We build exhibits to order for science museums and visitor centres. Halls keep asking for a life-size seated humanoid robot that plays their own piano in front of visitors, and we need a design for it.

1. Volume: 12 a year, each for a single hall, used indoors.
2. Piano: an ordinary one, with nothing fixed to it. White keys have 23.5 mm pitch and sink 10 mm; black keys stand 12 mm higher. White key tops lie 725 to 780 mm above the floor, depending on the piano. A clear note takes 1.5 N.
3. Music: both hands together cover at least four octaves around the middle of the keyboard. Each hand plays four notes at once and repeats a note five times a second. Visitors start the tunes; there is no operator.
4. Looks: a seated adult, crown 1.25 to 1.6 m above the floor. The head turns 40° and nods 12° each way.
5. Delivery: through a 900 mm door in no more than two pieces, 110 kg in all.
6. Supply: a 230 V socket, rated 480 W, with all electrics on board.
7. Safety: visitors stand behind a barrier at arm's length. There is a stop button on each side, at least 600 mm above the floor (EN 60204-1). When power is cut, neither arms nor head may drop. Staff do reach in: where a moving joint closes on a finger, it presses with 100 N at most or leaves 25 mm (ISO 13854).
8. Service: an arm comes off without opening the electrics.
9. Cost: no more than €12,000 each in parts and labour, tooling included.
10. Shop: we cut, fold, weld, mill, turn, rout wood, form plastic sheet and print in filament, resin and nylon. Regular suppliers cast, forge, mould, extrude, spin metal, stamp, cut gears, wind springs, coat and make circuit boards.

---

## What the piano and the hall ask

Four octaves are 28 white keys, or 28 × 23.5 = 658 mm. The hands must cover that width together, stay level and square to the keys, and not fall when power goes. The loads are the arm's own weight, its acceleration, a chord's reaction and a trapped finger.

## Getting a hand along the keyboard

| Layout | Result |
|---|---|
| Human-like arm with a pitching shoulder | Holds 2.6 kg × 0.43 m + 0.9 kg × 0.27 m, about 13 N m, all day; needs brakes |
| Hands on a rail along the keys | Simple, but over 650 mm of rail hides the keyboard and the arms become dummies |
| **Level shoulder slide, upright elbow axis** | Gravity hardly loads either drive; the arm visibly plays |

The third wins. The forearm is 230 mm long and swings ±38°: 230 sin 38° = 142 mm sideways and 230 (1 − cos 38°) = 49 mm back, which a 50 mm slide makes up. The hand's middle stands 184 mm from the centre line and its outer finger 88 mm further out, so each hand reaches 184 + 88 + 142 = 414 mm outward.

The hand must not turn with the forearm. A wrist motor would do it, but two more servos with drivers work against the cost limit. A rod 50 mm outboard closes a parallelogram instead. It contains a preloaded spring: rigid to 30 N, then giving 18 mm either way at up to 58 N. A finger between hand and forearm thus gets about 65 N, an estimate to be tested.

## Fingers that need not spread

Five jointed fingers would need drives to spread as well as press. Sixteen plain levers at 11.75 mm pitch cover eight white keys and the black ones between them, each with one solenoid. Short cranked levers play white keys; long ones end 12 mm higher for the black.

A solenoid lifts the tail by 4 mm. White tips drop 4 × 116/30 = 15 mm and black tips 4 × 148/46 = 13 mm, against a 10 mm dip. With 10 N at full gap and 0.7 N of return spring, a white key gets 9.3 × 30/116 = 2.4 N less friction. Five strikes a second of 40 ms are 20% duty; the coils are rated for 25%.

## What each axis needs and has

| Axis | Needs | Has |
|---|---|---|
| Slide | 6.5 kg to 200 mm/s in 0.1 s: 13 N | 1 N m on a 9.55 mm pulley radius: 105 N; held to half, 53 N standing and about 42 N at speed |
| Elbow | (2.6 + 0.9/3) × 0.23² = 0.153 kg m²; to 120°/s in 0.2 s: 1.6 N m, and 0.2 N m more when pitched | 0.19 N m × 50 × 1.5 × 0.7 = 10 N m; held to 2 N m |
| Neck tilt | about 0.6 N m at full lean | 3.9 N m stall |
| Neck pan | inertia only | the same servo through 2:1 |

The elbow's two 6902 bearings stand 31 mm apart between centres. Forearm and hand load them with about 7.9 N m, or 7.9/0.031 = 255 N each. Gear and gearbox play add up to (0.05/24 + 0.0023/1.5) × 230 = 0.8 mm at the wrist.

The head stands on its tilt pin like an upturned pendulum. A tension spring of 0.86 × 26 + 7 = 29 N pulls it back by nearly as much as it leans, so it should stay put when the servo goes limp.

## Meeting keys at different heights

The white soles stand 753 mm above the floor. Two jack screws pitch each arm at its shoulder, 575 mm behind the tips: 3° down gives 30 mm. Upward we use only 1°, or 10 mm, because at 2° the pitch and the swing would take up nearly all of the 2.9 mm of drop that black tips have to spare. Levelling feet do the rest. The range is about 716 to 790 mm.

## A seat that holds the electrics

A bench with a separate rack would be two units in the hall. The figure instead sits on its cabinet, 1,000 × 792 mm and 515 mm high, which puts the crown at 1,419 mm. In 3 mm plate the cabinet's skin alone would weigh 3.3 m² × 23.6 = 78 kg. We use 0.91 to 1.52 mm sheet on a frame of 30 mm tube.

A 40 × 40 × 2 mm spine carries the shoulders. Both arms, slid forward, load it with about 33 N m: 33,000/3,240 = 10 MPa at its cable port. The legs are fixed ornaments on steel tubes.

## Making twelve a year

Moulds for skins would not pay at this volume. Large, open shells are formed over simple tools; most others are printed.

| Pieces | Material | Process and what it asks |
|---|---|---|
| Cabinet frame, spine, thighs | S235 | sawn tube, welded |
| Cabinet skins, doors | DC01 | laser-cut; doors and end panels folded |
| Shoulder, arm, hand and neck plates | 6061-T6 | laser-cut, holes drilled in jigs |
| Carriages, elbow and wrist blocks, forearm roots, head post | 6061-T6 | milled, bearing seats in one piece |
| Head plate | 5052-H32 | laser-cut, folded |
| Shoulder and elbow shafts, pinions | C45 | turned; teeth hobbed |
| Wrist and neck shafts | 303 | turned, no coating on seats |
| Finger levers, hubs | 304, phosphor bronze | laser-cut; turned |
| Chest, waist, shins | ABS | vacuum-formed in halves, with draft |
| Hand boxes, chest panel | ABS | filament-printed |
| Head, pelvis, arm covers, shoulder balls | resin | resin-printed; large shells in bonded shares with pegs |
| Hip discs | ABS | turned and milled |
| Finger tips, soles | natural rubber, felt | moulded; laser-cut |

Motors, solenoids, rails, belts, bearings, rod ends, plugs, supplies and the radio button with its receiver are bought.

## Leads through moving joints

One 24 V, 20 A supply feeds everything. Cables rise through the spine, roll in a 45 mm radius loop beside each slide, and pass the hollow shoulder and elbow shafts. A clip on the wrist's axis takes tugs off the hand's plug. Either stop button drops a safety relay and contactor, and springs lift the fingers.

## Build order and access

Weld and wire the cabinet; bolt on the spine; fit legs, then pelvis and waist; then slides, neck, chest and head; last the arms, built on the bench. Four M10 screws and one round plug, reached from inside the cabinet, release the whole figure. An arm comes off after its shoulder ball, one plug and three M5 screws.

## Check against the brief

- **Volume:** met in the choice of processes; apart from the simple forming tools, only the finger tips need a mould.
- **Key height:** reach met, 716 to 790 mm for 725 to 780 mm, but a full dip on the lowest keys isn't shown: with an arm pitched 3° down and fully swung, black tips have only 0.3 mm of drop to spare. Tolerances and the soles' give must be added up before release; if they take more, the solenoids need a longer stroke. Nothing is fixed to the piano.
- **Key force:** 2.4 N before friction on a white key, 2.9 N on a black one; to be tested.
- **Range:** met, 414 mm each way for 658/2 = 329 mm, about five octaves. Keys beyond stay silent, and no pedal is pressed.
- **Chords:** met, five notes a hand: 5 × 1.2 = 6 A through a 7.5 A fuse.
- **Repetition:** to be tested.
- **Starting by visitors:** met, by a radio push button on the barrier. The start and next buttons stand on the cabinet's top behind the figure's back, over 300 mm from any edge, where only staff can reach them. The radio receiver stands beside them in a plastic box, since the steel cabinet would screen its aerial, and is wired to the controller's start input. The button has its own battery; it travels inside the cabinet and is fixed to the barrier in the hall.
- **Crown:** met, 1,419 mm within 1,250 to 1,600 mm; up to 27 mm more with the feet raised.
- **Head:** met, ±45° pan for 40°, and ±17° tilt between the stops for 12°.
- **Door:** met, in two pieces, each under 900 mm in one direction; the cabinet is about 800 mm deep over its inlet, the figure about 685 mm wide at the hip balls.
- **Mass:** budget 85 kg; the pieces may add up to 96 kg. Both are under 110 kg; to be weighed.
- **Supply:** met once the controller's program has its limit, which is still to be written and must be in before delivery. At full load the output alone is 24 V × 20 A = 480 W, and the supply's losses come on top at the socket. We therefore ask for a supply of at least 90% efficiency, and the controller adds up the loads and puts off any move or chord that would take them past 17 A: 17 × 24/0.9 = 453 W. Both arms at their held-back peak take 2 × (3/2 + 5 × 2/10) = 5 A, and four notes in each hand 2 × 4 × 1.2 = 9.6 A, so a chord seldom has to wait. Of the electrics, only the barrier's button is not on board; the buyer has yet to agree to that.
- **Stop buttons:** met, 608 mm high, and just over 600 mm with the feet fully lowered.
- **No drop:** to be tested. There are no brakes; an arm pitched 3° leaves about 0.2 N m for the elbow gearbox's drag to hold. If it doesn't, the elbow motors need brakes.
- **Trapped finger:** to be tested. The forearm cover's rim closes on the arm plate, where the elbow motor's full 10 N m at 25 mm from the axis would be 400 N, and the chest slot's front end closes to 17 mm, where the slide's full force would be 105 N. The drivers therefore hold the elbow to 2 N m, 2/0.025 = 80 N, and the slide to half its force, 105/2 = 53 N. The forearm so takes at least 0.2 s to reach full speed, which the tunes must allow for; friction and the inertia of the motor's rotor have only 0.2 N m left, and must be reckoned in before the ramp is set. The press of a moving arm has yet to be measured wherever a joint closes. The neck has no such limit: 25 mm from their axes the tilt servo could give 3.9/0.025 = 156 N and the pan drive, with 7 N m, 7/0.025 = 280 N, so any gap that closes at the neck must be guarded, or the servos' torque limited. The barrier stays essential, and staff must press stop before reaching in.
- **Arm removal:** met; ball, plug and screws are all at the shoulder, outside the cabinet.
- **Cost:** not costed; parts, labour and tooling must be added up against €12,000 before release. The passive wrist, one solenoid per finger, and printed and formed skins serve it.

Only the controller keeps the two hands apart, from the elbows' absolute encoders; that part of its program, too, has yet to be written and tried.

design.py (build123d, millimetres) builds the pieces and their assembly, and ends with product, the parts list, where each made piece names the folder of its shop programs. Its other words: bodies: what moves as one, the first standing still; joins: how the copies of a body hold; joints: a tree, each at 0 in the pose drawn; stops: copies that meet at the end of a range; loops: pins that close a linkage; couples: gears, screws, belts and cables; followers: pushed along until they touch; springs: their two ends; cables: drawn only; order: each copy with the way it comes from, and how far; show: about six seconds of the product at work; yearly: how many are made in a year; spec: the ratings, loads, sizes and flows of such a product; drives: what moves each axis; tools: tool points with their payload. Part 1 of 6:

FILE: design.py
"""Seated piano-playing humanoid on its control cabinet. It faces +x; its right side is -y."""

import math
from bisect import bisect
from functools import cache
from itertools import accumulate
from typing import NamedTuple

from build123d import *


SIDES = (-1, 1)  # right, left
PX, NX, PY, NY, PZ, NZ = (1, 0, 0), (-1, 0, 0), (0, 1, 0), (0, -1, 0), (0, 0, 1), (0, 0, -1)
SHEET, TOP_SHEET, THIN, LIGHT, MEDIUM, PLATE, HEAVY, THICK = 1.21, 1.52, 1.9, 3.04, 4.76, 6.35, 7.94, 9.53  # stock gauges
WALL, GLUE, TIGHT = 2.5, 0.2, 0.01  # shell wall, bond line, interference of a bearing's seat
PITCH = {2.5: 0.45, 3: 0.5, 4: 0.7, 5: 0.8, 6: 1, 8: 1.25, 10: 1.5}
SEAM_FLANGE, PEG, STOUT_PEG = (15, 3), (4, 3), (7, 3)  # inside a bonded seam: width and thickness; its pegs: diameter and length
PEG_PLAY = 0.7  # takes up the scatter between two prints
CLEAR = {2.5: 2.9, 3: 3.4, 4: 4.5, 5: 5.5, 6: 6.6, 8: 9, 10: 11}

# Cabinet
CAB_FRONT, CAB_HALF, CAB_TOP = 175, 500, 515
CAB_BACK, CAB_BOTTOM, FLOOR = -617, 40, 0.91
TUBE, TUBE_WALL, TUBE_R = 30, 1.5, 3
CAB_MID, CAB_LONG = (CAB_FRONT + CAB_BACK) / 2, CAB_FRONT - CAB_BACK
FRAME_LOW, FRAME_HIGH = CAB_BOTTOM + FLOOR, CAB_TOP - TOP_SHEET
FRAME_X, FRAME_Y, FRAME_Z = CAB_LONG / 2 - SHEET - TUBE / 2, CAB_HALF - SHEET - TUBE / 2, (FRAME_LOW + FRAME_HIGH) / 2
CAB_HIGH = FRAME_HIGH - FRAME_LOW
STILE, MULLION, DOOR_GAP, DOOR_RIM, DOOR_RELIEF = 32, 42, 2.5, 18, 3
OPENING = ((CAB_LONG - MULLION) / 2 - STILE, CAB_HIGH - 2 * TUBE)
DOOR = (OPENING[0] - 2 * DOOR_GAP, OPENING[1] - 2 * DOOR_GAP)
DOOR_PIVOT = (14, 9)  # from the hinge edge and from the skin
HINGES_X = [x - DOOR_GAP - DOOR_PIVOT[0] for x in (CAB_FRONT - STILE, CAB_MID - MULLION / 2)]
LOCK = (DOOR_PIVOT[0] - DOOR[0] + 35, 233 - FRAME_Z)
LOCK_D, LOCK_DEEP, DOOR_SWING = 28, SHEET + TUBE + 0.3, 122.5
DOOR_STOP, SIDE_SCREWS, RIVET_NUT = (30, 10), (-330, -110, 110, 330), (5, 7)
DOOR_STUD, SIDE_STUD, PANEL_STUD = (-35, -10), (320, -150), (-130, 290)  # earth studs
BUTTONS = [(-266, 28), (-314, 28)]
FOOT_PAD, FOOT_IN, FOOT_STUD_TOP = 80, 55, 75
FAN, INLET, USB, EARTH = (250, -40), (-330, -110), (-400, 130), (-270, -150)  # y, z on the rear panel
STOPS_AT, RESET = [(-300, -420), (-45, 420)], (-300, -340)  # a stop on each side of the top, and the reset button
RECEIVER_AT, RECEIVER_HIGH = (-400, 28), 30  # the barrier button's radio receiver, in a box as wide as a stop's
BOXES_AT = [*STOPS_AT, RECEIVER_AT]
STOP_BOX, STOP_SCREWS, STOP_ENTRY, TOOTHED = (68, 53), 27, 14, 0.5  # box: width and height; the last is a serrated washer's thickness

# Electrical panel, from its top face
PANEL, PANEL_AT = (300, 700), (-40, 0, FRAME_LOW + TUBE + LIGHT)
DIN_X, DIN_Y, DIN_LONG = -50, -140, 380
# y, width, depth, height
BREAKER, SUPPLY, SAFETY_RELAY, CONTACTOR = (-300, 36, 85, 70), (-225, 86, 125, 128), (-155, 22.5, 100, 114), (-115, 45, 76, 80)
TERMINALS, CONVERTER, END_BRACKET = (-45, 72, 46, 44), (20, 32, 90, 56), (0, 9.5, 46, 33)
DRIVER, DRIVER_X, DRIVER_HOLES = (118, 75, 34), 75, 112
STEPPER_DRIVERS, SERVO_DRIVERS = (-270, 170), (-170, 270)
CONTROLLER, CONTROLLER_AT, CONTROLLER_GAP, CONTROLLER_USB = (110, 140), (-80, 200), 6, 24
CONTROLLER_HOLES = [(s * 50, y) for s in SIDES for y in (-65, 0, 65)]
BOARD, BOARD_R = 1.6, 2
CONTROLLER_PLUGS = {"logic supply": (-36, -62), "hand supply": (8, -62), "neck supply": (-48, -47), "shoulder right": (48, -44), "elbow right": (48, -20), "shoulder left": (48, 20), "elbow left": (48, 44),
                    "neck pan": (-48, -32), "neck tilt": (-48, -16), "hand right": (-12, -62), "hand left": (28, -62), "home right": (-36, 62), "home left": (-20, 62), "start": (-6, 62), "next": (6, 62), "radio": (20, 62)}

# Base and spine
BASE_BOLTS, BASE_MID, BOLT_SLEEVE = (160, 200), -45, (12, 16, TUBE - TUBE_WALL)
SPINE_X, SPINE, SPINE_WALL, SPINE_R, SPINE_BORE, SPINE_PORT, FLANGE, FLANGE_HOLES = -15, 40, 2, 4, 32, 24, 80, 60
PELVIS_LUGS, LUG_Z = [(-132, 30), (62, 45)], (8, 14)
TRUNK_FLANGE, TRUNK_HOLES, TRUNK_THREAD, TRUNK_GAP = (64, 3), 52, (55, 1.5, 14), 25  # round flange socket of size 55: M55 x 1.5; it hangs on spacers under the base plate
TRUNK_BACK, TRUNK_PLUG = (48, 10), (62, 60)  # diameter and length: the socket's back, and the plug

# Legs: the disc's z is the hip axis, the shin's z runs down from the knee
HIP, HIP_TOE = (-26, 212, CAB_TOP + 100), 24
DISC_R, DISC_ROOT, DISC_LOBES, DISC_BACK, SCALLOP_R = 117, 98, 6, -28, 56
# radius, z, and the radius of the arc that ends there, negative if it is hollow
DISC_FACE = [(DISC_R + 4, DISC_BACK), (DISC_R + 4, -1), (78.7, 8.4), (74.7, 11.4, -6), (70, 20.3), (63.8, 24, 7)]
DISC_RECESS = [(56, 24), (55, 23), (55, 4)]
DOME_R, DOME_Z = 44, 26
KNUCKLE_R, KNUCKLE_Z, STUB_D = 28, 112, 26
DISC_SCREWS, DISC_BORE, DISC_POCKETS = [(0, -24), (0, -42)], STUB_D + 0.5, (78, 46, 26)
TANG, TANG_LONG, TANG_PLAY, HIP_WASHER = (22, 16, 4), 7.5, 0.05, (10.5, 30, 2.5)  # on the stub's end: width, height, corner
KNEE, KNEE_R, THIGH_D, SHIN_LEAN, SHIN_IN = (203, 150, CAB_TOP + 107), 23, 38, 19, 3
SHIN_TUBE_D, SHIN_TUBE_BORE, THIGH_WALL, SHIN_END = 25, 20, 2, 618
CUP, CUP_BORE = [(32, -40), (32, 27, 3), (51, 38, 6), (50, 160)], 47
SHIN = [(55, 174), (58, 240), (64, 310), (74, 375), (83, 434), (66, 486), (30, 512)]
BULB, BULB_R, BULB_FLAT, SHIN_WALL = 434, 83, 82.4, 2.75
# from the middle of the bulb: x, sole, top, half width, fullness
FOOT = [(-100, -186, -62, 78, 2.2), (-10, -196, -62, 82, 2.2), (25, -200, -70, 82, 2.2), (70, -205, -70, 93, 2.2), (178, -205, -72, 94.5, 2.2)]
FOOT_DOMES, FOOT_SPLIT = (66, 86), 33.5
FOOT_PEGS, FOOT_FLANGE_TOP = [(-73, -135), (0, -192), (73, -135)], -100  # y, z

# Pelvis and waist, from the cabinet top: z, back, front, half width, fullness
PELVIS = [(0, -178, 92, 150, 2.8), (90, -165, 92, 142, 2.8), (165, -146, 92, 128, 2.9), (245, -112, 92, 113, 3)]
PELVIS_TOP = [(-200, 242), (-5, 239, 3), (-7, 180, 8), (30, 104, 12), (110, 100)]
PELVIS_SEAMS, HIP_BOSS_R, WAIST_WALL, PELVIS_LINE = (-45, 120), 68, 2.5, (-90, 170)  # the last: x and foot of the line down each side
# pegs on the level seam (x, y) and on the middle seam (x, z)
BACK_PEGS, FRONT_PEGS = [(-148, -20), (-141, -66)], [(13, -126)]
BACK_MIDDLE_PEGS, FRONT_MIDDLE_PEGS, TOP_MIDDLE_PEGS = [(-166, 25)], [(83, 20), (83, 65)], [(-145, 140), (-114, 220)]
SEAT_HATCH, SEAT_SCREW = (90, 42, 112), (-147, 80, 68)  # low in the back: half width, bottom, top; the foot of a screw
WAIST_PLAY, WAIST_SEAT = (1, 2.5), (20, 4, 12)  # round the waist: fore and aft, at the sides; its seat: from x, thickness, height of the spigot
WAIST_Z, WAIST_LAP = (85, 279), 35  # each half's section is centred WAIST_LAP past the seam, which gives it draft
WAIST = [(z, back, front, 104 + WAIST_LAP, 2.8) for z, back, front in ((55, -80, 87), (170, -80, 87), (235, -80, 87), (310, -72, 96))]
LUMBAR = [(-160, 166), (-148, 158), (-100, 235), (-82, 235), (-80, 279, 3), (-97, 279, 4)]
LUMBAR_SCREWS, LUMBAR_SEAT = (-89, 22), 250

# Chest, from its hem: the outline on the middle plane and along the crease of the flat side
HEM, SIDE_AT_HEM, SIDE_FLARE, CHEST_WALL = CAB_TOP + 280, 112, 0.17, 2.5
CHEST_MIDDLE = [(121, -30), (124, 60), (120, 115), (113, 174), (101, 223), (85, 266), (48, 296), (-15, 311), (-65, 305), (-104, 279), (-130, 244), (-138, 205), (-130, 158), (-111, 112), (-91, 68), (-77, 28), (-74, -30)]
CHEST_CREASE = [(101, -22), (105, 58), (103, 112), (98, 166), (87, 214), (66, 247), (30, 272), (-20, 287), (-62, 280), (-93, 259), (-112, 231), (-119, 198), (-112, 156), (-95, 112), (-76, 68), (-63, 28), (-59, -22)]
SLOT = (-97, 39, 22)  # back, front, half height; the back end stays a finger's 25 (ISO 13854) from the shaft
NECK_NOTCH = (-30, 48, 42)  # back, front, half width
CHEST_PANEL = [(-112, 214, 8), (-76, 106, 8), (76, 106, 8), (112, 214, 8)]
BELLY_PLATE = [(-72, 103, 6), (-96, 4, 6), (96, 4, 6), (72, 103, 6)]
CHEST_SCREWS = [(-22, 134), (22, 134), (30, 84)]
PANEL_THICK, BELLY_THICK, PANEL_FIXINGS, BELLY_FIXINGS = 2.4, 4, [(55, 122), (75, 198)], [(50, 88), (65, 18)]  # y, z
HATCH, HATCH_GAP, HATCH_SCREWS = (70, 115, 272), 0.75, 33  # in the back: half width, bottom, top

# Arm, from the elbow
ELBOW = (108, 226, HEM + 5)
SHOULDER, ARM_SLOPE = (-158, 218), 36
SHOULDER_X, SHOULDER_Z = ELBOW[0] + SHOULDER[0], ELBOW[2] + SHOULDER[1]
BALL_R, BALL_MOUTH, BALL_NOTCH = 53, (39.5, 55), (38, 27)  # the notch in front: from along and across the arm
# along the arm from the shoulder, back, front, half width, bevel
SLEEVE = [(57, -50.5, 45, 45.5, 17), (246.5, -37.5, 37, 37, 11)]
SLEEVE_CUT = [(218, 60), (220, 34), (230, 20, 6), (254, 5), (280, 5), (280, 60)]
ELBOW_CAP, CAP_HALF = [(-87, -38), (-64, -14), (-37, -12), (-24, -3), (-17, -17), (-23, -46), (-46, -64), (-70, -64)], 37
FOREARM, ELBOW_SWING, ELBOW_STOP = 230, 38, 40  # the swing that the slide can make up, and the stops just beyond
FOREARM_COVER = [(6, -39, 41, 36, 2.6), (70, -35.5, 39.5, 34.5, 2.6), (140, -30.5, 37, 32, 2.5), (211, -25, 34, 29, 2.5)]
FOREARM_CUT = [(0, -6), (6.5, -4), (28.5, 8, 5), (28.5, 50), (0, 50)]
COVER_STATIONS, COVER_ROWS, COVER_TILT = (70, 137), (21, -18), 32
LINK_OFFSET, LINK_D, LINK_POST_D = 50, 6, 12
TIE_X, BAND_AT, TIE, HAND_CABLE, CABLE_Z = 90, (160, -72), (3.6, 1.2), 6, -58

# Shoulder slide, from the top of the shoulder plate
DECK = SHOULDER_Z - 53
DECK_OUTLINE, TRAVEL, OVERRUN = (-110, 86, 122), 50, 2
RAIL_X, RAIL_Y, RAIL_LONG, RAIL_PITCH = -25, 100, 160, 40  # MGN15
BLOCK, BLOCK_HOLES, BLOCK_SPREAD = (42, 32, 16), (20, 25), 50  # MGN15C
CARRIAGE, CARRIAGE_WALL, CARRIAGE_Y = (92, 70, 63), 10, 128
BELT_Y, MOTOR_X, IDLER_X, BELT_Z, BELT_WIDE = 58, 55, -80, 3, 9  # HTD 3M, 330 long
PULLEY_TEETH, BELT_PITCH = 20, 3
PITCH_R = PULLEY_TEETH * BELT_PITCH / math.tau
NEMA23, NEMA23_HOLES, NEMA23_PILOT, STEPPER_LONG = 57, 47.14, 38.1, 78
BUFFER_D, BUFFER_HIGH, BUFFER_Y, STOP_PIN = 10, 25, 114, (6, 35)
SENSOR_AT, SENSOR = (-86, 78), (24, 10, 15)
BRACKET_X, BRACKET_SCREWS, BRACKET_DROP = (-40, 50), [(-25, 116), (35, 116)], 88
SHAFT_D, SHAFT_BORE, SHAFT_PILOT, SHAFT_SCREWS = 40, 14, 20, 15
DOWEL, DOWEL_HOLE = (5, 12), 8  # ISO 2338; half of it is pressed into a hole of that depth
DOWEL_SLOT, TRIM_HOLE, TRIM_LUG = 1.5, 6.6, 12  # the length that a slot adds; the holes that let the arm pitch 3 degrees each way; half the lug for its jack screws
SOCKET_BARREL, SOCKET_FLANGE, SOCKET_LONG = (15, 13.5, 10), (18, 1.8), 22  # push-pull socket of size 2B: 15 across, 13.5 over its flats
PLUG_NOSE, PLUG_BODY = (12, 12), (16.5, 31.5, 26)  # its elbow plug: diameter and length; diameter, height and leg
CLIP, CLIP_OFFSET, STANDOFF, LOOP_STANDOFF, HAND_STANDOFF = (9.5, 1.2), 10.5, 5.5, (20, 6), (45, 10)  # P-clip: width and wall; M3 standoffs: across the flats; length and stud
ELBOW_CABLE, DECK_CLIP, CARRIAGE_CLIP = 5, (12, 8), (25, 99)  # the ends of the service loop; the second from the shoulder

# Elbow and forearm
ARM_GAP, BAR, BARS_AT = 22, 10, [(31, -14), (31, 14)]  # half the room between the plates
SHAFT_LONG = ELBOW[1] - ARM_GAP - PLATE - CARRIAGE_Y
BALL_SCREWS, SLEEVE_SCREWS, CAP_SCREWS, BLOCK_SCREWS = 7, (95, 170), [(-50, -30), (-36, -28)], [(-35, 24), (-11, 22), (-11, 0)]
BLOCK_DOWELS, ELBOW_PIN, ELBOW_BUFFER, ELBOW_PIN_X, STOP_PLAY = [(-43, 24), (-11, 11)], (6, 16), (9, 6), 19, 0.5  # pin and buffer: diameter and length; the last lies on each side of a buffer in its slot
BLOCK_TOP, BLOCK_SHELF, BLOCK_BOTTOM, BLOCK_BACK, BLOCK_STEP, BLOCK_NOSE, LIP = 29, 19, -11, -62, -18, 25, 2
ELBOW_BEARING, WRIST_BEARING, TILT_BEARING = (15, 28, 7), (12, 24, 6), (6, 19, 6)  # 6902, 6901, 626
MODULE, GEAR_WIDE, ELBOW_TEETH, PINION_TEETH, GEAR_Z, ELBOW_BACKLASH = 1, 8, 48, 32, 30.5, 0.025
DRIVE_X = -MODULE * (ELBOW_TEETH + PINION_TEETH) / 2
GEARMOTOR, GEARMOTOR_PILOT, GEARMOTOR_SCREWS, GEARMOTOR_SHAFT = (42, 105), 25, 17.5, 8
KEY, KEY_TOP, PINION_HUB = (3, 14), 5.2, 21  # DIN 6885 key in the gearbox's shaft
GUARD_STEP, GUARD_TOP, GUARD_GAP, GUARD_WALL, GUARD_SCREWS = -14, 50, 1, 1.5, [(-46, 45), (-25, 45)]
ROOT_Z, ROOT_HUB, ROOT_FLARE, ROOT_SLOT_DEEP, LEG_END, ANCHOR_SCREWS = (-24, -12), 18, 10, 6.5, -39.5, (-50, -25)
BEAM, BEAM_WALL, BEAM_Z, BEAM_X, ROOT_PLUG, PLUG_LONG = 30, 2, 1.5, (46, 192), 40, 30
PLUG = BEAM - 2 * BEAM_WALL - 0.2
BEAM_SCREWS = [BEAM_X[0] + 8, BEAM_X[0] + 33, BEAM_X[1] - 23, BEAM_X[1] - 8]
WRIST_R, WRIST_Z, SEAT_DEEP = 16, (-1, 27), 26
LINK_TOP, ROD_END = LEG_END - MEDIUM, (14, 7, 24)  # ISO 12240-4, M4: head, ball width, length
# The parallel link is a spring cartridge: rigid up to 30 N, over twice what play asks, it then gives 18 either way at 58 N at most.
# A finger between hand box and forearm so gets 65 N, whatever the elbow's drive gives.
LINK_SPRING, LINK_GIVE, LINK_WASHER, LINK_STEM = dict(wire=1.1, outer=8.5, active_coils=24, free_length=70, fitted_length=50), 18, (3.2, 8, 0.8), 60
BARREL_D, BARREL_THREAD, BARREL_START, BARREL_GUIDE = 12, (10, 1, 7), 34, 24
EYE_WASHER = 0.8  # under each ball, so that the rod end's shank clears its plate
EYE_STACK, EYE_MIDDLE = EYE_WASHER + ROD_END[1], EYE_WASHER + ROD_END[1] / 2

# Hand, from the wrist at the elbow's height; +y is inboard on the right hand
HAND_MID, BOX_HALF = 42, 112
BOX = [(-18, -15, 3), (76, -15, 3), (84, -6, 3), (84, 30, 4), (72, 40, 6), (-18, 40, 4)]
FINGERS, KEY_PITCH, FINGER_PIN, PIN_D = 16, 23.5, (71, 6), 6  # standard white-key pitch
FINGER_PITCH = KEY_PITCH / 2
WHITE_BLADE = [(4, -4), (55, -8, 6), (79, -47, 8), (116, -47), (116, -41), (82, -41, 4), (58, -3, 10), (4, 3)]
BLACK_LOW = WHITE_BLADE[3][1] + 12  # a black key stands 12 above the white ones
BLACK_BLADE = [(4, -4), (100, -8, 5), (112, BLACK_LOW, 6), (148, BLACK_LOW), (148, BLACK_LOW + 6), (116, BLACK_LOW + 6, 4), (104, -3, 10), (4, 3)]
TIP, TIP_SLOT, SOLE = (36, 11, 8.5), (32, 4), (32, 7.5, 1.5)
TAILS, TAIL_HALF, HUB_D, STROKE = (30, 46), 4, 8, 4  # white, black
PALM_TOP, CHEEK_Y = -4, FINGERS * FINGER_PITCH / 2 + 0.1
PALM_LOW = PALM_TOP - PLATE
SOLENOID, SOLENOID_NOSE, SOLENOID_NUT, FELT_X = (19, 40), (12, 10), (14, 3), (52, 62)  # the nose is M12 x 1; its nut: across the flats, height
BRIDGE_X, BRIDGE_Z, BRIDGE_SCREWS, COVER_SCREWS = (19, 55), (24, 32), (33, 50), [(33, y) for y in (-70, 0, 70)]
SPRING = dict(wire=0.4, outer=6, active_coils=12, free_length=28, fitted_length=BRIDGE_Z[1] - FINGER_PIN[1] - TAIL_HALF)
CHEEK_SCREWS, BOX_SCREWS, WRIST_SCREWS = (51, 63), [(x, HAND_MID + s * 105.8) for x in (27, 57) for s in SIDES], CLIP_OFFSET
HAND_BOARD, HAND_BOARD_AT, HAND_BOARD_HOLES, HAND_PLUGS, BOARD_GAP = (32, 93), (1.5, 101.5), (25, 86), 36, 4

# Neck and head, from the tilt pin
NECK_X, TILT_Z = 5, HEM + 349
YOKE_HALF, YOKE_SCREWS, LEVER = 15, [(-7, -41), (7, -41)], 27
YOKE = [(-15, -50, 2), (15, -50, 2), (15, 27, 8), (6, 39, 5), (-6, 39, 5), (-15, 27, 8), (-15, 10.5, 3), (-35, 9, 7), (-35, -8, 5), (-31, -13, 3), (-31, -32, 4), (-15, -37, 3)]
# z, back, front, half width, fullness
HELMET = [(30, -60, 100, 66, 2.3), (72, -68, 116, 72, 2.2), (100, -81, 130, 80, 2.1), (132, -92, 141, 86, 2.05), (275, -95, 146, 88, 2)]
HELMET_DOME, HELMET_SEAMS = 113, (5, 131)  # x, z
NAPE_FACET = [(-54, 35, 42), (-3, 60, 46), (-28, 71, 104)]  # three corners of the flat under each ear
NAPE_PEGS, CROWN_PEGS = [(-73, 34), (30, 77)], [(76, 185), (25, 261)]  # x, y on the level seam and y, z on the upright one
HELMET_EDGE = [(-120, 24), (-5, 47, 3), (4, 96), (55, 112), (70, 181, 4), (90, 189, 4), (116, 179, 20), (170, 176)]
EAR, EAR_AT = (57, 30, 46), (20, 68, 141)
FACE_BACK = -13
FACE = [(-1, 16, 66, 24, 2), (9, 0, 78, 38, 2.1), (22, -14, 93, 48, 2.2), (46, -35, 108, 58, 2.4), (74, -42, 117, 65, 2.5), (100, -44, 121, 69, 2.6), (130, -44, 123, 71, 2.6), (165, -44, 124, 72, 2.6), (200, -44, 120, 70, 2.5)]
CHIN_NOTCH = (35, 60, 9)  # back, front, top
EYE_AT, EYE_D, NOSE_AT, MOUTH_AT = (111, 31, 153), 24, (119, 0, 121), (117, 0, 89)
COLLAR_TOP = -47
NECK_TOP, NECK_POSTS, POST_D = -84, [(x, s * 25) for x in (-67, 27) for s in SIDES], 10
POST_LONG = TILT_Z + NECK_TOP - PLATE - DECK
HOUSING_TOP, HOUSING_SCREWS, COLLAR_SCREWS = NECK_TOP + LIP + SEAT_DEEP, 21, [(8, -34), (8, 34)]
SPACER = SEAT_DEEP - 2 * WRIST_BEARING[2]
PAN_TEETH, PAN_PINION_TEETH, PAN_BACKLASH, PAN_GEAR_TOP, YOKE_FOOT = 56, 28, 0.15, NECK_TOP + LIP - SPACER, (42, -54, -34)
PAN_X = -MODULE * (PAN_TEETH + PAN_PINION_TEETH) / 2
SERVO, SERVO_HOLES, SERVO_SHAFT = (40, 20), (48, 10), 10  # standard servo: the shaft stands 10 from the middle
SPLINE, DISC_HORN, HORN_FACE, HORN_PILOT, HORN_SCREWS = 5.9, (20, 5), 16, 6, 7  # 25-tooth servo spline and its round horn
NECK_PLATE = (-74, 34, 42)  # back, front, half width
POST_WIDE, MAST_X, POST_SCREWS, TILT_SERVO_Z = 29, 18, (72, 108, 144), 91
HEAD_POST = [(-13, -13, 8), (13, -13, 8), (13, 22, 8), (MAST_X + 6, 40, 8), (MAST_X + 6, 151, 2), (MAST_X - 6, 151, 2), (MAST_X - 6, 54, 8), (-13, 32, 8)]
TILT_STOP, TILT_STOP_Z, TILT_STOP_PIN, TILT_BUFFER, TILT_BUFFER_BORE = 17, 21, (6, 40), 5, 5.5
# The head stands on its pin like an upturned pendulum. A spring from above the pin to a point on the head's line of weight
# pulls it back by as much as it leans (30 N leave 0.03 of 0.61 N m), so that it stays where it is when the servo goes limp.
ANCHOR_LOW, ANCHOR_HIGH, ANCHOR = 33, 118, (3, 5.8)  # heights on the cheek and on the mast; an anchor's pin: diameter, and the height of its middle
HEAD_SPRING = dict(wire=1, outer=7, active_coils=53, free_length=64, fitted_length=90, initial_tension=7)  # lengths inside the hooks, which go round the anchors' pins
HEAD_PLATE_X, HEAD_PLATE_Z, HEAD_FLANGE = (-65, 95), (112, 162), -30
COUPLING, COUPLING_AT = (24, 10, 8), (46, 117)
FACE_SCREWS, HELMET_SCREWS = [(-2, 120), (-2, 154), (-20, 130)], [(-8, 139), (8, 139)]


# ---------------------------------------------------------------- features

def place(at, z=PZ, x=None):
    return Location(Plane(at, x_dir=x, z_dir=z))


def rod(at, way, d, length):
    return Solid.make_cylinder(d / 2, length, Plane(at, z_dir=way))


def block(x0, x1, y0, y1, z0, z1):
    return Solid.make_box(abs(x1 - x0), abs(y1 - y0), abs(z1 - z0), Plane((min(x0, x1), min(y0, y1), min(z0, z1))))


def cut(*shapes):
    add(list(shapes), mode=Mode.SUBTRACT)


def ring_of(radius, count, start=0):
    return [(radius * math.cos(a), radius * math.sin(a)) for a in (math.radians(start + k * 360 / count) for k in range(count))]


def corners(x, y, at=(0, 0)):
    return [(at[0] + i * x / 2, at[1] + j * y / 2) for i in SIDES for j in SIDES]


def mirrored(spots):
    return [(x, s * y) for s in SIDES for x, y in spots]


def rectangle(x0, x1, y0, y1, r=0):
    return [(x0, y0, r), (x1, y0, r), (x1, y1, r), (x0, y1, r)]


def outline(points, plane=Plane.XY):
    """A face through corners (u, v) or (u, v, radius)."""
    spots, edges, turns = [Vector(p[0], p[1]) for p in points], [], []
    for k, (p, here) in enumerate(zip(points, spots)):
        back, on = (spots[k - 1] - here).normalized(), (spots[(k + 1) % len(spots)] - here).normalized()
        r, half = p[2] if len(p) > 2 else 0, math.acos(max(-1, back.dot(on))) / 2
        reach = r / math.tan(half)
        turns.append((here + back * reach, here + (back + on).normalized() * (r / math.sin(half) - r) if r else None, here + on * reach))
    for k, (first, middle, last) in enumerate(turns):
        if (turns[k - 1][2] - first).length > 1e-6:
            edges.append(Edge.make_line(turns[k - 1][2], first))
        if middle is not None:
            edges.append(Edge.make_three_point_arc(first, middle, last))
    return plane * Face(Wire(edges))


def slab(points, z0, z1):
    """An outline in x, y between two heights."""
    return Solid.extrude(outline(points, Plane.XY.offset(z0)), (0, 0, z1 - z0))


def across(points, y0, y1):
    """An outline in x, z between two values of y."""
    return Solid.extrude(outline(points, Plane.XZ.offset(-y0)), (0, y1 - y0, 0))


def lengthwise(points, x0, x1):
    """An outline in y, z between two values of x."""
    return Solid.extrude(outline(points, Plane.YZ.offset(x0)), (x1 - x0, 0, 0))


def turned(points):
    """An outline in radius, z, revolved."""
    return Solid.revolve(outline(points, Plane.XZ), 360, Axis.Z)


def egg(at, x, y, z):
    return Pos(at) * Solid.make_sphere(1).rotate(Axis.X, 90).transform_geometry(Matrix([[x, 0, 0, 0], [0, y, 0, 0], [0, 0, z, 0]]))


def section(x, low, high, half, n):
    """A superellipse across X: n is 2 for an ellipse, 3 for a full one."""
    edges = []
    for way in SIDES:
        turns = [k * math.pi / 400 for k in range(401)]
        rise = [abs(math.sin(t)) ** (2 / n) if 0 < k < 400 else 0 for k, t in enumerate(turns)]
        fine = [Vector(x, half * math.copysign(abs(math.cos(t)) ** (2 / n), math.cos(t)), (low + high + way * (high - low) * r) / 2) for t, r in zip(turns, rise)]
        run = [0, *accumulate((b - a).length for a, b in zip(fine, fine[1:]))]
        spots = [(bisect(run, s := run[-1] * k / 12) - 1, s) for k in range(1, 12)]
        points = [fine[0], *(fine[i] + (fine[i + 1] - fine[i]) * ((s - run[i]) / (run[i + 1] - run[i])) for i, s in spots), fine[-1]]
        edges.append(Edge.make_spline(points, [Vector(0, 0, w * way * run[-1] / 12) for w in (1, -1)], parameters=list(range(13)), scale=False))
    return Wire(edges)


def even(rows):
    """Rows at even steps, on curves that pass through the given ones and never overshoot them."""
    steps = [math.hypot(b[0] - a[0], max(abs(v - u) for u, v in zip(a[1:4], b[1:4]))) for a, b in zip(rows, rows[1:])]
    rates = [[(v - u) / h for u, v in zip(a, b)] for a, b, h in zip(rows, rows[1:], steps)]
    slopes = [rates[0], *([2 * p * q / (p + q) if p * q > 0 else 0 for p, q in zip(a, b)] for a, b in zip(rates, rates[1:])), rates[-1]]
    out, count = [], min(5 * len(rows) // 2, 24)
    for i in range(count):
        s, k = i * sum(steps) / (count - 1), 0
        while k < len(steps) - 1 and s > steps[k]:
            s, k = s - steps[k], k + 1
        t, h = s / steps[k], steps[k]
        out.append([(1 + 2 * t) * (1 - t) ** 2 * a + t * (1 - t) ** 2 * h * p + t * t * (3 - 2 * t) * b + t * t * (t - 1) * h * q for a, b, p, q in zip(rows[k], rows[k + 1], slopes[k], slopes[k + 1])])
    return out


UPRIGHT = Plane((0, 0, 0), x_dir=PZ, z_dir=PX)


def body(rows, wall=0.0, domes=(0, 0), at=Plane.XY):
    """A smooth solid through rows (x, low, high, half width, fullness), with a dome of that depth inside either end.
    With wall: the room inside, which runs past an open end."""
    def slope(k, i):
        a, b = rows[max(k - 1, 0)], rows[min(k + 1, len(rows) - 1)]
        return math.hypot(1, (b[i] - a[i]) / (b[0] - a[0]))
    rows = [(r[0], r[1] + wall * slope(k, 1), r[2] - wall * slope(k, 2), r[3] - wall * slope(k, 3), r[4]) for k, r in enumerate(rows)]
    for way, depth in zip((1, -1), domes):
        (x, low, high, half, n), *rest = rows[::way]
        mid, end = (low + high) / 2, [(x - way * bool(wall), low, high, half, n)]
        if depth:
            end = [(x + way * (wall + (depth - wall) * (1 - math.sqrt(1 - f * f))), mid + (low - mid) * f, mid + (high - mid) * f, half * f, n) for f in (0.1, 0.25, 0.4, 0.55, 0.7, 0.8, 0.9, 0.96, 1)]
        rows = (end + rest)[::way]
    return Solid.make_loft([at * section(*r) for r in even(rows)])


class Hole(NamedTuple):
    kind: str
    d: float
    at: tuple
    way: tuple
    depth: float
    through: bool = True
    pitch: float = 0

    @property
    def lead(self):
        return (self.pitch or PITCH[self.d]) if self.kind == "tap" else 0

    @property
    def core(self):
        if self.kind == "ream" and self.d > 13:
            return math.floor(2 * self.d - 0.2) / 2
        return round(self.d - {"tap": self.lead, "ream": 0.2, "plain": 0}[self.kind], 2 if self.d < 3 else 1)

    @property
    def drilled(self):
        return self.depth + (0 if self.through else 3 * self.lead)


def down(kind, d, spots, top, depth, through=True, pitch=0):
    """Holes along -z."""
    return [Hole(kind, d, (x, y, top), NZ, depth, through, pitch) for x, y in spots]


def pierced(thickness, *groups):
    """Holes through a plate that lies about z = 0: groups of (kind, diameter, spots)."""
    return [h for kind, d, spots in groups for h in down(kind, d, spots, thickness / 2, thickness)]


def bore(holes):
    cut(*(rod(h.at, h.way, h.d, h.depth) for h in holes))
    if blind := [h for h in holes if h.drilled > h.depth]:
        cut(*(rod(h.at, h.way, h.core, h.drilled) for h in blind))


def flat_plate(points, thickness, holes=(), windows=()):
    with BuildPart() as plate:
        extrude(outline(points), thickness / 2, both=True)
        if windows:
            cut(*(slab(w, -thickness, thickness) for w in windows))
        if holes:
            bore(holes)
    return plate.part


def lathe_part(profile, holes=(), flats=()):
    with BuildPart() as piece:
        revolve(outline(profile, Plane.XZ), Axis.Z)
        if flats:
            cut(*flats)
        if holes:
            bore(holes)
    return piece.part


def ring_profile(inner, outer, z0, z1, edge=0.3):
    return [(inner / 2, z0), (outer / 2 - edge, z0), (outer / 2, z0 + edge), (outer / 2, z1 - edge), (outer / 2 - edge, z1), (inner / 2, z1)]


def round_window(d, x=0, y=0):
    return rectangle(x - d / 2, x + d / 2, y - d / 2, y + d / 2, d / 2)


def stop_slot(radius, swing, buffer, middle=0):
    """An arc slot about the origin, whose ends a buffer of that diameter meets after swinging so far each way."""
    half, r = swing - math.degrees(STOP_PLAY / radius), buffer / 2 + STOP_PLAY
    at = lambda reach, angle: Vector(reach, 0).rotate(Axis.Z, middle + angle)
    sides = [[at(radius + s * r, angle) for angle in (-half, 0, half)] for s in SIDES]
    ends = [[at(radius - r, s * half), at(radius, s * half) + at(r, s * (half + 90)), at(radius + r, s * half)] for s in SIDES]
    return Face(Wire([Edge.make_three_point_arc(*arc) for arc in (sides[1], ends[1], sides[0], ends[0])]))


def tooth_gaps(teeth, backlash, z0, z1):
    """What the hob takes away round involute teeth of 20 degrees; a tooth stands on +x."""
    pitch, angle = MODULE * teeth / 2, math.radians(20)
    base, root, tip = pitch * math.cos(angle), pitch - 1.25 * MODULE, pitch + MODULE + 0.3

    def flank(r):
        a = math.acos(min(1, base / r))
        return (math.pi * MODULE / 2 - backlash) / (2 * pitch) + math.tan(angle) - angle - math.tan(a) + a
    polar, step, gaps = lambda r, a: Vector(r * math.cos(a), r * math.sin(a), z0), math.tau / teeth, []
    for k in range(teeth):
        a, b = ([polar(r, k * step + (flank(r) if first else step - flank(r))) for r in (root, pitch, tip)] for first in (True, False))
        gaps.append(Solid.extrude(Face(Wire([Edge.make_three_point_arc(*a), Edge.make_line(a[2], b[2]), Edge.make_three_point_arc(*b[::-1]), Edge.make_line(b[0], a[0])])), (0, 0, z1 - z0)))
    return gaps


def tilted(part, angle):
    """Turned about z, so that it lies inside the printer's vat."""
    with BuildPart() as piece:
        add(part.rotate(Axis.Z, angle))
    return piece.part


def share(whole, *box):
    """A shell that is too large for the vat is printed in shares, which are bonded, filled and painted as one"""
    with BuildPart() as piece:
        add(whole)
        add(block(*box), mode=Mode.INTERSECT)
    return piece.part


def pegged(part, pegs=(), sockets=(), size=PEG):
    """A share with the pegs and sockets that locate it while it is bonded; each is a place on the seam whose z points along the peg."""
    d, long = size
    with BuildPart() as piece:
        add(part)
        for at in pegs:
            add(at * turned([(0, -1), (d / 2, -1), (d / 2, long - 0.6), (d / 2 - 0.6, long), (0, long)]))
        for at in sockets:
            cut(at * rod((0, 0, -1), PZ, d + PEG_PLAY, long + 1.5))
    return piece.part


def other_hand(part):
    with BuildPart() as piece:
        add(part.mirror(Plane.XZ))
    return piece.part


# ---------------------------------------------------------------- standard parts

def hexagon(across_flats, z0, z1):
    return slab(ring_of(across_flats / math.sqrt(3), 6), z0, z1)


def shank(d, length):
    return [(0, -length), (0.38 * d, -length), (d / 2, 0.12 * d - length), (d / 2, 0)]


@cache
def cap_screw(d, length):
    head, key = {2.5: (4.5, 2), 3: (5.5, 2.5), 4: (7, 3), 5: (8.5, 4), 6: (10, 5), 10: (16, 8)}[d]
    return lathe_part([*shank(d, length), (head / 2, 0), (head / 2, 0.9 * d), (0.45 * head, d), (0, d)], flats=[hexagon(key, 0.45 * d, d)])


@cache
def button_screw(d, length):
    head, key = 1.9 * d, {3: 2, 4: 2.5}[d]
    return lathe_part([*shank(d, length), (head / 2, 0), (head / 2, 0.1 * d), (0.35 * head, 0.4 * d), (0.21 * head, 0.55 * d), (0, 0.55 * d)], flats=[hexagon(key, 0.2 * d, d)])


@cache
def set_screw(d, length):
    return lathe_part([*shank(d, length), (0, 0)], flats=[hexagon(d / 2, -0.4 * length, 0)])


@cache
def tapping_screw(d, length):
    return lathe_part([(0, -length), (0.3, -length), (d / 2, 0.8 * d - length), (d / 2, 0), (0.95 * d, 0), (0.95 * d, 0.48 * d), (0.62 * d, 0.83 * d), (0, 0.83 * d)],
                      flats=[block(-1.4, 1.4, -0.3, 0.3, 1, 4), block(-0.3, 0.3, -1.4, 1.4, 1, 4)])


@cache
def nut(d, across_flats, high):
    with BuildPart() as piece:
        add(hexagon(across_flats, 0, high))
        cut(rod((0, 0, 0), PZ, d, high))
    return piece.part


@cache
def washer(inner, outer, high):
    return lathe_part(rectangle(inner / 2, outer / 2, 0, high))


def bearing_ring(size, outer):
    inner, outside, wide = size
    race = round(inner + 0.32 * (outside - inner), 1)
    return washer(race + 0.6, outside, wide) if outer else washer(inner, race, wide)


def dowel(d, length):
    return lathe_part(ring_profile(0, d, 0, length))


def cable_bush(hole):
    """Its shoulder is z = 0, on the rim of the hole. The ribs that grip are left off"""
    r = hole / 2
    return lathe_part([(r - 1, -6), (r - 0.4, -6), (r, -5), (r, 0), (r + 1.3, 0), (r + 1.3, 3.5), (r - 1, 3.5, 2)])


# ---------------------------------------------------------------- chest, waist and pelvis

def side_at(z):
    return SIDE_AT_HEM + SIDE_FLARE * z


@cache
def chest(inset=0.0):
    """The right half of the chest as a solid, or what lies inset inside it; it runs on below the hem."""
    steps = (0, 0.17, 0.34, 0.5, 0.65, 0.78, 0.9, 1)
    grid = [[Vector(a[0] + (b[0] - a[0]) * f, -t * side_at(z := a[1] + (b[1] - a[1]) * f), z) for a, b in zip(CHEST_MIDDLE, CHEST_CREASE)] for t in steps for f in [0.3 * t + 0.7 * t ** 2.5]]
    flat, rings = Vector(0, -1, -SIDE_FLARE).normalized(), []
    for i, row in enumerate(grid):
        ring = []
        for j, p in enumerate(row):
            out = (row[min(j + 1, len(row) - 1)] - row[max(j - 1, 0)]).cross(grid[min(i + 1, len(grid) - 1)][j] - grid[max(i - 1, 0)][j]).normalized()
            if i == 0:
                out = Vector(out.X, 0, out.Z).normalized()
            if i == len(grid) - 1:
                out = (out + flat) / (1 + out.dot(flat))
            ring.append(p - out * inset)
        rings.append(Wire([Edge.make_spline(ring, parameters=list(range(len(ring)))), Edge.make_line(ring[-1], ring[0])]))
    return Solid.make_loft(rings)


SLOT_OUTLINE = rectangle(SLOT[0], SLOT[1], SHOULDER_Z - HEM - SLOT[2], SHOULDER_Z - HEM + SLOT[2], SLOT[2])
NOTCH_OUTLINE = rectangle(NECK_NOTCH[0], NECK_NOTCH[1], -NECK_NOTCH[2], NECK_NOTCH[2], 7)
SIDE_IN = Vector(0, 1, SIDE_FLARE).normalized()
HATCH_OUTLINE = rectangle(-HATCH[0], HATCH[0], *HATCH[1:], 15)
HATCH_FEET = [(x, s * HATCH_SCREWS, z - HEM) for x, z in ((DECK_OUTLINE[0], DECK - THICK / 2), (NECK_X + NECK_PLATE[0], TILT_Z + NECK_TOP - PLATE / 2)) for s in SIDES]
HATCH_GRIP = 14
CHEST_HOLES = [Hole("plain", CLEAR[3], (x, -side_at(z), z), tuple(SIDE_IN), CHEST_WALL) for x, z in CHEST_SCREWS]
SPOT_FACE = (7, 0.4)


@cache
def on_chest(y, z, s=-1):
    """The place on the front of the chest, with z square to the skin."""
    at, out = max(chest().find_intersection_points(Axis((0, -y, z), PX)), key=lambda hit: hit[0].X)
    return place((at.X, -s * at.Y, at.Z), (out.X, -s * out.Y, out.Z))


def chest_nut_holes():
    return [Hole("plain", RIVET_NUT[0], tuple(at.position), tuple(-Plane(at).z_dir), CHEST_WALL) for at in (on_chest(*p) for p in PANEL_FIXINGS + BELLY_FIXINGS)]


@cache
def make_chest_shell_right():
    with BuildPart() as shell:
        add(chest())
        fillet(shell.faces().sort_by(Axis.Y)[0].edges().sort_by(SortBy.LENGTH)[-1], CHEST_WALL - 0.5)
        cut(chest(CHEST_WALL))
        add(block(-200, 200, -200, -0.1, 0, 400), mode=Mode.INTERSECT)
        cut(across(SLOT_OUTLINE, -200, -100), slab(NOTCH_OUTLINE, 270, 350), lengthwise(HATCH_OUTLINE, -200, -60))
        cut(*(rod(Vector(h.at) - Vector(h.way), h.way, h.d, h.depth + 2) for h in CHEST_HOLES + chest_nut_holes()))
    return shell.part


def make_chest_shell_left():
    return other_hand(make_chest_shell_right())


def make_back_hatch():
    """It lies flush in the back, and gives access to belts, idlers, sensors and the pan servo"""
    half, low, high = HATCH
    with BuildPart() as hatch:
        add(chest())
        cut(chest(CHEST_WALL))
        add(lengthwise(rectangle(HATCH_GAP - half, half - HATCH_GAP, low + HATCH_GAP, high - HATCH_GAP, 15 - HATCH_GAP), -200, -60), mode=Mode.INTERSECT)
        for x, y, z in HATCH_FEET[::2]:
            add(rod((x, y, z), NX, 11, 70) & chest(1))
            cut(rod((x, y, z), NX, CLEAR[3], 70), rod((x - HATCH_GRIP, y, z), NX, 6.5, 70))
        mirror(about=Plane.XZ)
    return hatch.part


def overlay(points, thickness, fixings):
    """A plate that follows the front of the chest and laps its seam. It is screwed onto the heads of rivet nuts, so that the shells come off for service."""
    with BuildPart() as plate:
        add(chest(-thickness))
        add(lengthwise(points, 60, 200), mode=Mode.INTERSECT)
        cut(chest(-GLUE))
        for at in (on_chest(*p) for p in fixings):
            cut(at * rod((0, 0, -1), PZ, CLEAR[3], thickness + 2), at * rod((0, 0, thickness - SPOT_FACE[1]), PZ, SPOT_FACE[0], 2))
        mirror(about=Plane.XZ)
    return plate.part


def make_chest_panel():
    return overlay(CHEST_PANEL, PANEL_THICK, PANEL_FIXINGS)


def make_belly_plate():
    return overlay(BELLY_PLATE, BELLY_THICK, BELLY_FIXINGS)


def hip_place(s):
    toe = math.radians(HIP_TOE)
    return place((HIP[0], s * HIP[1], HIP[2]), (math.sin(toe), s * math.cos(toe), 0), (-s * math.cos(toe), math.sin(toe), 0))


def hip_boss(radius, back, start=-130):
    """An arch behind the right hip disc, open below."""
    return Pos(0, 0, -CAB_TOP) * hip_place(-1) * slab([(-radius, -150), (radius, -150), (radius, radius, radius), (-radius, radius, radius)], start, back)


def under_pelvis_top(drop):
    return across([*((x - drop * 0.7, z - drop, *r) for x, z, *r in PELVIS_TOP), (110, -drop), (-200, -drop)], -250, drop)


def waist_prism(z0, z1, ends, sides):
    """The waist's right half at its foot, grown by so much fore and aft and at the side."""
    _, back, front, half, n = WAIST[0]
    return Solid.extrude(Face(Pos(0, WAIST_LAP, 0) * UPRIGHT.location * section(z0, back - ends, front + ends, half + sides, n)), (0, 0, z1 - z0))


def seat_opening(gap=0.0):
    half, low, high = SEAT_HATCH
    return lengthwise(rectangle(gap - half, half - gap, low + gap, high - gap, 10 - gap), -200, -120)


@cache
def pelvis():
    """The right half of the pelvis. The waist stands on a shelf, and is bonded to a spigot by its inside, which the forming tool sizes."""
    (wide, thick), (seat_x, shelf, spigot), foot, inside = SEAM_FLANGE, WAIST_SEAT, WAIST_Z[0] - GLUE, -WAIST_WALL - 2 * GLUE
    seams = [block(*span, -160, 0, PELVIS_SEAMS[1] - thick, PELVIS_SEAMS[1] + thick) for span in ((-200, PELVIS_SEAMS[0]), (FRONT_PEGS[0][0] - 5, 100))] + [block(-200, 100, -thick, 1, -1, 250)]
    with BuildPart() as shell:
        add(body(PELVIS, at=UPRIGHT))
        add(under_pelvis_top(0), mode=Mode.INTERSECT)
        cut((body(PELVIS, 3, at=UPRIGHT) & under_pelvis_top(4)) - seams, body(PELVIS, wide, at=UPRIGHT) & under_pelvis_top(4))
        cut(hip_boss(HIP_BOSS_R - 2, 0, -128), waist_prism(foot, 300, *WAIST_PLAY))
        add((block(seat_x, 100, -160, 0, foot - shelf, foot) & body(PELVIS, 1.5, at=UPRIGHT)) + (block(seat_x, 100, -160, 0, 0, 200) & waist_prism(foot - 1, foot + spigot, inside, inside)))
        cut(waist_prism(foot - shelf - 1, foot + spigot + 1, inside - 3, inside - 3))
        for (x, y), way in zip(PELVIS_LUGS, SIDES):
            add(block(x - 7 * way, x + 55 * way, -y - 9, -y + 9, *LUG_Z) & body(PELVIS, 1.5, at=UPRIGHT))
            cut(rod((x, -y, LUG_Z[0]), PZ, CLEAR[4], 10), rod((x, -y, LUG_Z[1]), PZ, 8, 140))
        cut(rod((PELVIS_LUGS[0][0] + 10, -PELVIS_LUGS[0][1], 192), (-0.92, 0, 0.39), 32, 20))  # lets the key in; the lumbar plate covers it
        x, y = LUMBAR_SCREWS
        add(rod((x, -y, LUMBAR_SEAT - 22), PZ, 8, 10))
        cut(rod((x, -y, LUMBAR_SEAT), NZ, 2.4, 22))
        cut(seat_opening())
        x, y, z = SEAT_SCREW
        add(block(x, x + 12, -160, 5 - y, z - 6, z + 6) & body(PELVIS, 1.5, at=UPRIGHT))
        cut(rod((x, -y, z), PX, 2.4, 12))
        x, low = PELVIS_LINE
        cut(block(x - 0.6, x + 0.6, -160, -60, low, 250) - body(PELVIS, 0.7, at=UPRIGHT))
    return shell.part


def make_seat_hatch():
    """It lies flush in the back of the pelvis; a straight driver reaches the screws of both legs through its opening"""
    x, y, z = SEAT_SCREW
    with BuildPart() as hatch:
        add(body(PELVIS, at=UPRIGHT))
        cut(body(PELVIS, 3, at=UPRIGHT))
        add(seat_opening(HATCH_GAP), mode=Mode.INTERSECT)
        for s in SIDES:
            add(rod((x, s * y, z), NX, 10, 20) & body(PELVIS, 1, at=UPRIGHT))
            cut(rod((x, s * y, z), NX, 3.2, 20), rod((x - 5, s * y, z), NX, 6.5, 20))
    return hatch.part


def pelvis_share(box, middle, s, pegs=(), sockets=()):
    """The lower shares have pegs for the upper one, and the right ones for the left."""
    pegs, sockets = ([place((x, y, PELVIS_SEAMS[1])) for x, y in row] for row in (pegs, sockets))
    part, middle = pegged(share(pelvis(), *box), pegs, sockets), [place((x, 0, z), (0, -s, 0)) for x, z in middle]
    return pegged(part, middle, size=STOUT_PEG) if s < 0 else other_hand(pegged(part, sockets=middle, size=STOUT_PEG))


def pelvis_front(s):
    return pelvis_share((PELVIS_SEAMS[0], 100, -160, 0, 0, PELVIS_SEAMS[1]), FRONT_MIDDLE_PEGS, s, pegs=FRONT_PEGS)


def pelvis_back(s):
    return pelvis_share((-200, PELVIS_SEAMS[0], -160, 0, 0, PELVIS_SEAMS[1]), BACK_MIDDLE_PEGS, s, pegs=BACK_PEGS)


def pelvis_top(s):
    return pelvis_share((-200, 100, -160, 0, PELVIS_SEAMS[1], 250), TOP_MIDDLE_PEGS, s, sockets=BACK_PEGS + FRONT_PEGS)


def make_pelvis_front_right():
    return pelvis_front(-1)


def make_pelvis_back_right():
    return pelvis_back(-1)


def make_pelvis_top_right():
    return pelvis_top(-1)


@cache
def make_hip_arch_right():
    """The inner half of its wall runs on as a tongue into the pelvis."""
    with BuildPart() as arch:
        add(hip_boss(HIP_BOSS_R, DISC_BACK - 1))
        add(under_pelvis_top(0), mode=Mode.INTERSECT)
        cut(hip_boss(HIP_BOSS_R - 4, 0, -126), body(PELVIS, -0.1, at=UPRIGHT) - hip_boss(HIP_BOSS_R - 2 - GLUE, 0, GLUE - 128), body(PELVIS, 6, at=UPRIGHT))
    return tilted(arch.part, -HIP_TOE)


def make_pelvis_front_left():
    return pelvis_front(1)


def make_pelvis_back_left():
    return pelvis_back(1)


def make_pelvis_top_left():
    return pelvis_top(1)


def make_hip_arch_left():
    return other_hand(make_hip_arch_right())


def waist(wall=0.0):
    """The right half of the waist as a solid, or the room inside it; it runs on past both ends."""
    return Pos(0, WAIST_LAP, 0) * body(WAIST, wall, (25, 25), UPRIGHT) & block(-100, 100, -120, 0, 0, 320)


@cache
def make_waist_right():
    with BuildPart() as sleeve:
        add(waist())
        cut(waist(WAIST_WALL))
        add(block(-100, 100, -120, -0.09, *WAIST_Z), mode=Mode.INTERSECT)
    return sleeve.part


def make_waist_left():
    return other_hand(make_waist_right())

def make_lumbar_plate():
    with BuildPart() as plate:
        add(across(LUMBAR, -60, 60))
        add(lengthwise([(-58, 150, 10), (58, 150, 10), (38, 290), (-38, 290)], -200, 0), mode=Mode.INTERSECT)
        cut(body(PELVIS, -GLUE, at=UPRIGHT) & across([*(p[:2] for p in PELVIS_TOP[:2]), (0, 0), (-200, 0)], -80, 80))
        for x, y in mirrored([LUMBAR_SCREWS]):
            cut(rod((x, y, LUMBAR_SEAT), NZ, 3.2, 15), rod((x, y, LUMBAR_SEAT), PZ, 6.5, 40))
    return plate.part


# ---------------------------------------------------------------- legs

def lobes():
    """The hip disc's outline: six lobes and a flat that stands on the cabinet."""
    with BuildSketch() as shape:
        Circle(DISC_R)
        with Locations(*(p for p in ring_of(DISC_ROOT + SCALLOP_R, DISC_LOBES, 30) if p[1] > -DISC_R)):
            Circle(SCALLOP_R, mode=Mode.SUBTRACT)
        with Locations((0, CAB_TOP - HIP[2] + 0.5)):
            Rectangle(300, 50, align=(Align.CENTER, Align.MAX), mode=Mode.SUBTRACT)
        fillet(shape.vertices(), 12)
    return shape.face()


DISC_HOLES = [Hole("plain", 2.4, (x, y, DISC_BACK), PZ, 14, False) for x, y in DISC_SCREWS]
DISC_POCKETS_AT = ring_of(DISC_POCKETS[0], DISC_LOBES)


def make_hip_disc():
    with BuildPart() as disc:
        add(revolved_arcs(DISC_FACE + DISC_RECESS))
        add(Solid.extrude(Pos(0, 0, DISC_BACK) * lobes(), (0, 0, 70)), mode=Mode.INTERSECT)
        cut(rod((0, 0, DISC_BACK), PZ, DISC_BORE, 40), *(rod((x, y, DISC_BACK), PZ, *DISC_POCKETS[1:]) for x, y in DISC_POCKETS_AT))
        bore(DISC_HOLES)
    return disc.part


def make_hip_dome():
    with BuildPart() as dome:
        with Locations((0, 0, DOME_Z)):
            Sphere(DOME_R)
            Sphere(DOME_R - 3, mode=Mode.SUBTRACT)
        split(bisect_by=Plane.XY.offset(4))
        cut(rod((0, 0, 0), PZ, DISC_BORE, 100))
    return dome.part


def shin_place(s):
    lean = math.radians(SHIN_LEAN)
    return Pos(KNEE[0], s * KNEE[1], KNEE[2]) * Rot(-s * SHIN_IN, 0, 0) * place((0, 0, 0), (math.sin(lean), 0, -math.cos(lean)), (math.cos(lean), 0, math.sin(lean)))


def knuckle_at(s):
    return (hip_place(s) * Pos(0, 0, KNUCKLE_Z)).position


def thigh_way(s):
    return (shin_place(s).position - knuckle_at(s)).normalized()


def make_knee_cup():
    """Its mouth slopes down toward -x, where the thigh comes in."""
    with BuildPart() as cup:
        revolve(outline([(28.5, -40), *CUP, (CUP_BORE, CUP[-1][1]), (48, 40), (28.5, 29)], Plane.XZ), Axis.Z)
        cut(across([(-60, 72), (-60, -60), (60, -60), (60, -30), (14, -18, 30), (-22, 26)], -40, 40) & rod((0, 0, -60), PZ, 66, 87))
        cut(rod((0, 0, 0), (-1, 0, 0.22), THIGH_D + 6, 70))
    return cup.part


def make_shin_ring():
    """The bead between knee cup and shin. It has a spigot for each, and its web is bonded to the shin tube."""
    upper, lower, tube, z = CUP_BORE - GLUE, SHIN[0][0] - SHIN_WALL - GLUE, SHIN_TUBE_D / 2 + 0.1, CUP[-1][1]
    return lathe_part([(44, z - 8), (upper - 0.6, z - 8), (upper, z - 7.4), (upper, z), CUP[-1], (55, 168, 4), (55, 173.9), (lower, 173.9), (lower, 190), (tube + 0.6, 190), (tube, 189.4),
                       (tube, 168), (tube + 4, 168), (tube + 4, 186), (49, 186), (49, 170), (44, z + 2)])


def shin(inset=0.0):
    """The shin as a solid, or what lies inset inside it; it runs on past both ends."""
    line = Edge.make_spline([Vector(*p) for p in SHIN])
    with BuildPart() as solid:
        with BuildSketch(Plane.YZ):
            with BuildLine():
                side = Spline(*(line @ (k / 16) + (line % (k / 16)).rotate(Axis.Z, 90) * inset for k in range(17)))
                top, end = side @ 0, side @ 1
                Polyline(top, (top.X, top.Y - 10), (0, top.Y - 30), (0, end.Y + 10), (end.X - 20, end.Y + 10), end)
            make_face()
        revolve(axis=Axis.Z)
        cut(block(-50, 50, BULB_FLAT - inset, 100, 0, 600))
    return solid.part


def make_shin_shell():
    """Half a shin, on +y."""
    with BuildPart() as shell:
        add(shin())
        cut(shin(SHIN_WALL))
        add(block(-100, 100, 0.09, 100, SHIN[0][1] + 0.1, SHIN[-1][1] - 4), mode=Mode.INTERSECT)
    return shell.part


FOOT_PLACE = Pos(0, 0, BULB) * Rot(180, 0, 0) * Rot(0, SHIN_LEAN, 0)  # the foot in the shin's frame


@cache
def foot():
    wide, thick = SEAM_FLANGE
    with BuildPart() as shoe:
        add(body(FOOT, domes=FOOT_DOMES))
        cut(body(FOOT, 3, domes=FOOT_DOMES) - block(FOOT_SPLIT - thick, FOOT_SPLIT + thick, -100, 100, -220, FOOT_FLANGE_TOP))
        cut(Solid.extrude(Face(section(FOOT_SPLIT - thick - 1, FOOT[2][1] + wide, FOOT[2][2] - wide, FOOT[2][3] - wide, FOOT[2][4])), (2 * thick + 2, 0, 0)))
        cut(Solid.make_sphere(BULB_R + 2).rotate(Axis.Y, 180))
    return shoe.part


FOOT_SEAM = [place((FOOT_SPLIT, y, z), PX) for y, z in FOOT_PEGS]


def make_heel():
    return pegged(share(foot(), -110, FOOT_SPLIT, -110, 110, -220, 0), FOOT_SEAM)


def make_toe():
    shin_frame = FOOT_PLACE.inverse()
    with BuildPart() as toe:
        add(foot())
        split(bisect_by=Plane.YZ.offset(FOOT_SPLIT), keep=Keep.TOP)
        add(shin_frame * rod((0, 0, SHIN_END - 30), PZ, 34, 120) & body(FOOT, 1.5, domes=FOOT_DOMES))
        cut(*(shin_frame * rod((0, 0, z), PZ, d, deep) for z, d, deep in ((SHIN_END - 60, SHIN_TUBE_D + 0.4, 60), (SHIN_END, CLEAR[6], 10), (SHIN_END + 10, 19, 100))))
    return pegged(toe.part, sockets=FOOT_SEAM)


# ---------------------------------------------------------------- arm covers

UPPER_ARM = Pos(SHOULDER[0], 0, SHOULDER[1]) * Rot(0, 90 - ARM_SLOPE, 0)  # x runs down the arm, z to its front


@cache
def ball_half(front):
    """As on the right arm: the seam runs along the arm, and through the hole for the shoulder shaft on +y."""
    def ball(r, mouth, end):
        return Solid.make_sphere(r).rotate(Axis.Y, 90).split(Plane.YZ.offset(r * 0.5), Keep.BOTTOM).fuse(Solid.make_cone(r * math.sqrt(0.75), mouth, end - r * 0.5, Plane.YZ.offset(r * 0.5)))
    (a, b), way = BARS_AT[front], Vector(PZ if front else NZ)
    with BuildPart() as half:
        add(ball(BALL_R, *BALL_MOUTH))
        cut(ball(BALL_R - WALL, BALL_MOUTH[0] - WALL - 0.3, BALL_MOUTH[1] + 1), rod((0, 0, 0), PY, SHAFT_D + 2, 60))
        for s in SIDES:
            foot = Vector(a, s * BALL_SCREWS, b) + way * BAR / 2
            add(rod(foot, way, 11, 40) & ball(BALL_R - 1, BALL_MOUTH[0] - 1, BALL_MOUTH[1]))
            cut(rod(foot, way, CLEAR[3], 40), rod(foot + way * 12, way, 6.5, 30))
        cut(across(rectangle(BALL_NOTCH[0], 70, BALL_NOTCH[1], 70, 3), -60, 60))
        split(bisect_by=Plane.XY.offset(0.1 * way.Z), keep=Keep.TOP if front else Keep.BOTTOM)
    return half.part


def make_ball_front_right():
    return ball_half(True)


def make_ball_back_right():
    return ball_half(False)


def make_ball_front_left():
    return other_hand(ball_half(True))


def make_ball_back_left():
    return other_hand(ball_half(False))


def sleeve(wall):
    faces = []
    for (a, back, front, half, bevel), past in zip(SLEEVE, SIDES):
        back, front, half, bevel, r = back + wall, front - wall, half - wall, bevel - wall * 0.6, 6 - wall
        right = [(half - bevel, back, r), (half, back + bevel, r), (half, front - bevel, r), (half - bevel, front, r)]
        faces.append(outline([*right, *((-y, z, r) for y, z, r in right[::-1])], Plane.YZ.offset(a + past * bool(wall))))
    return Solid.make_loft([f.outer_wire() for f in faces], ruled=True)
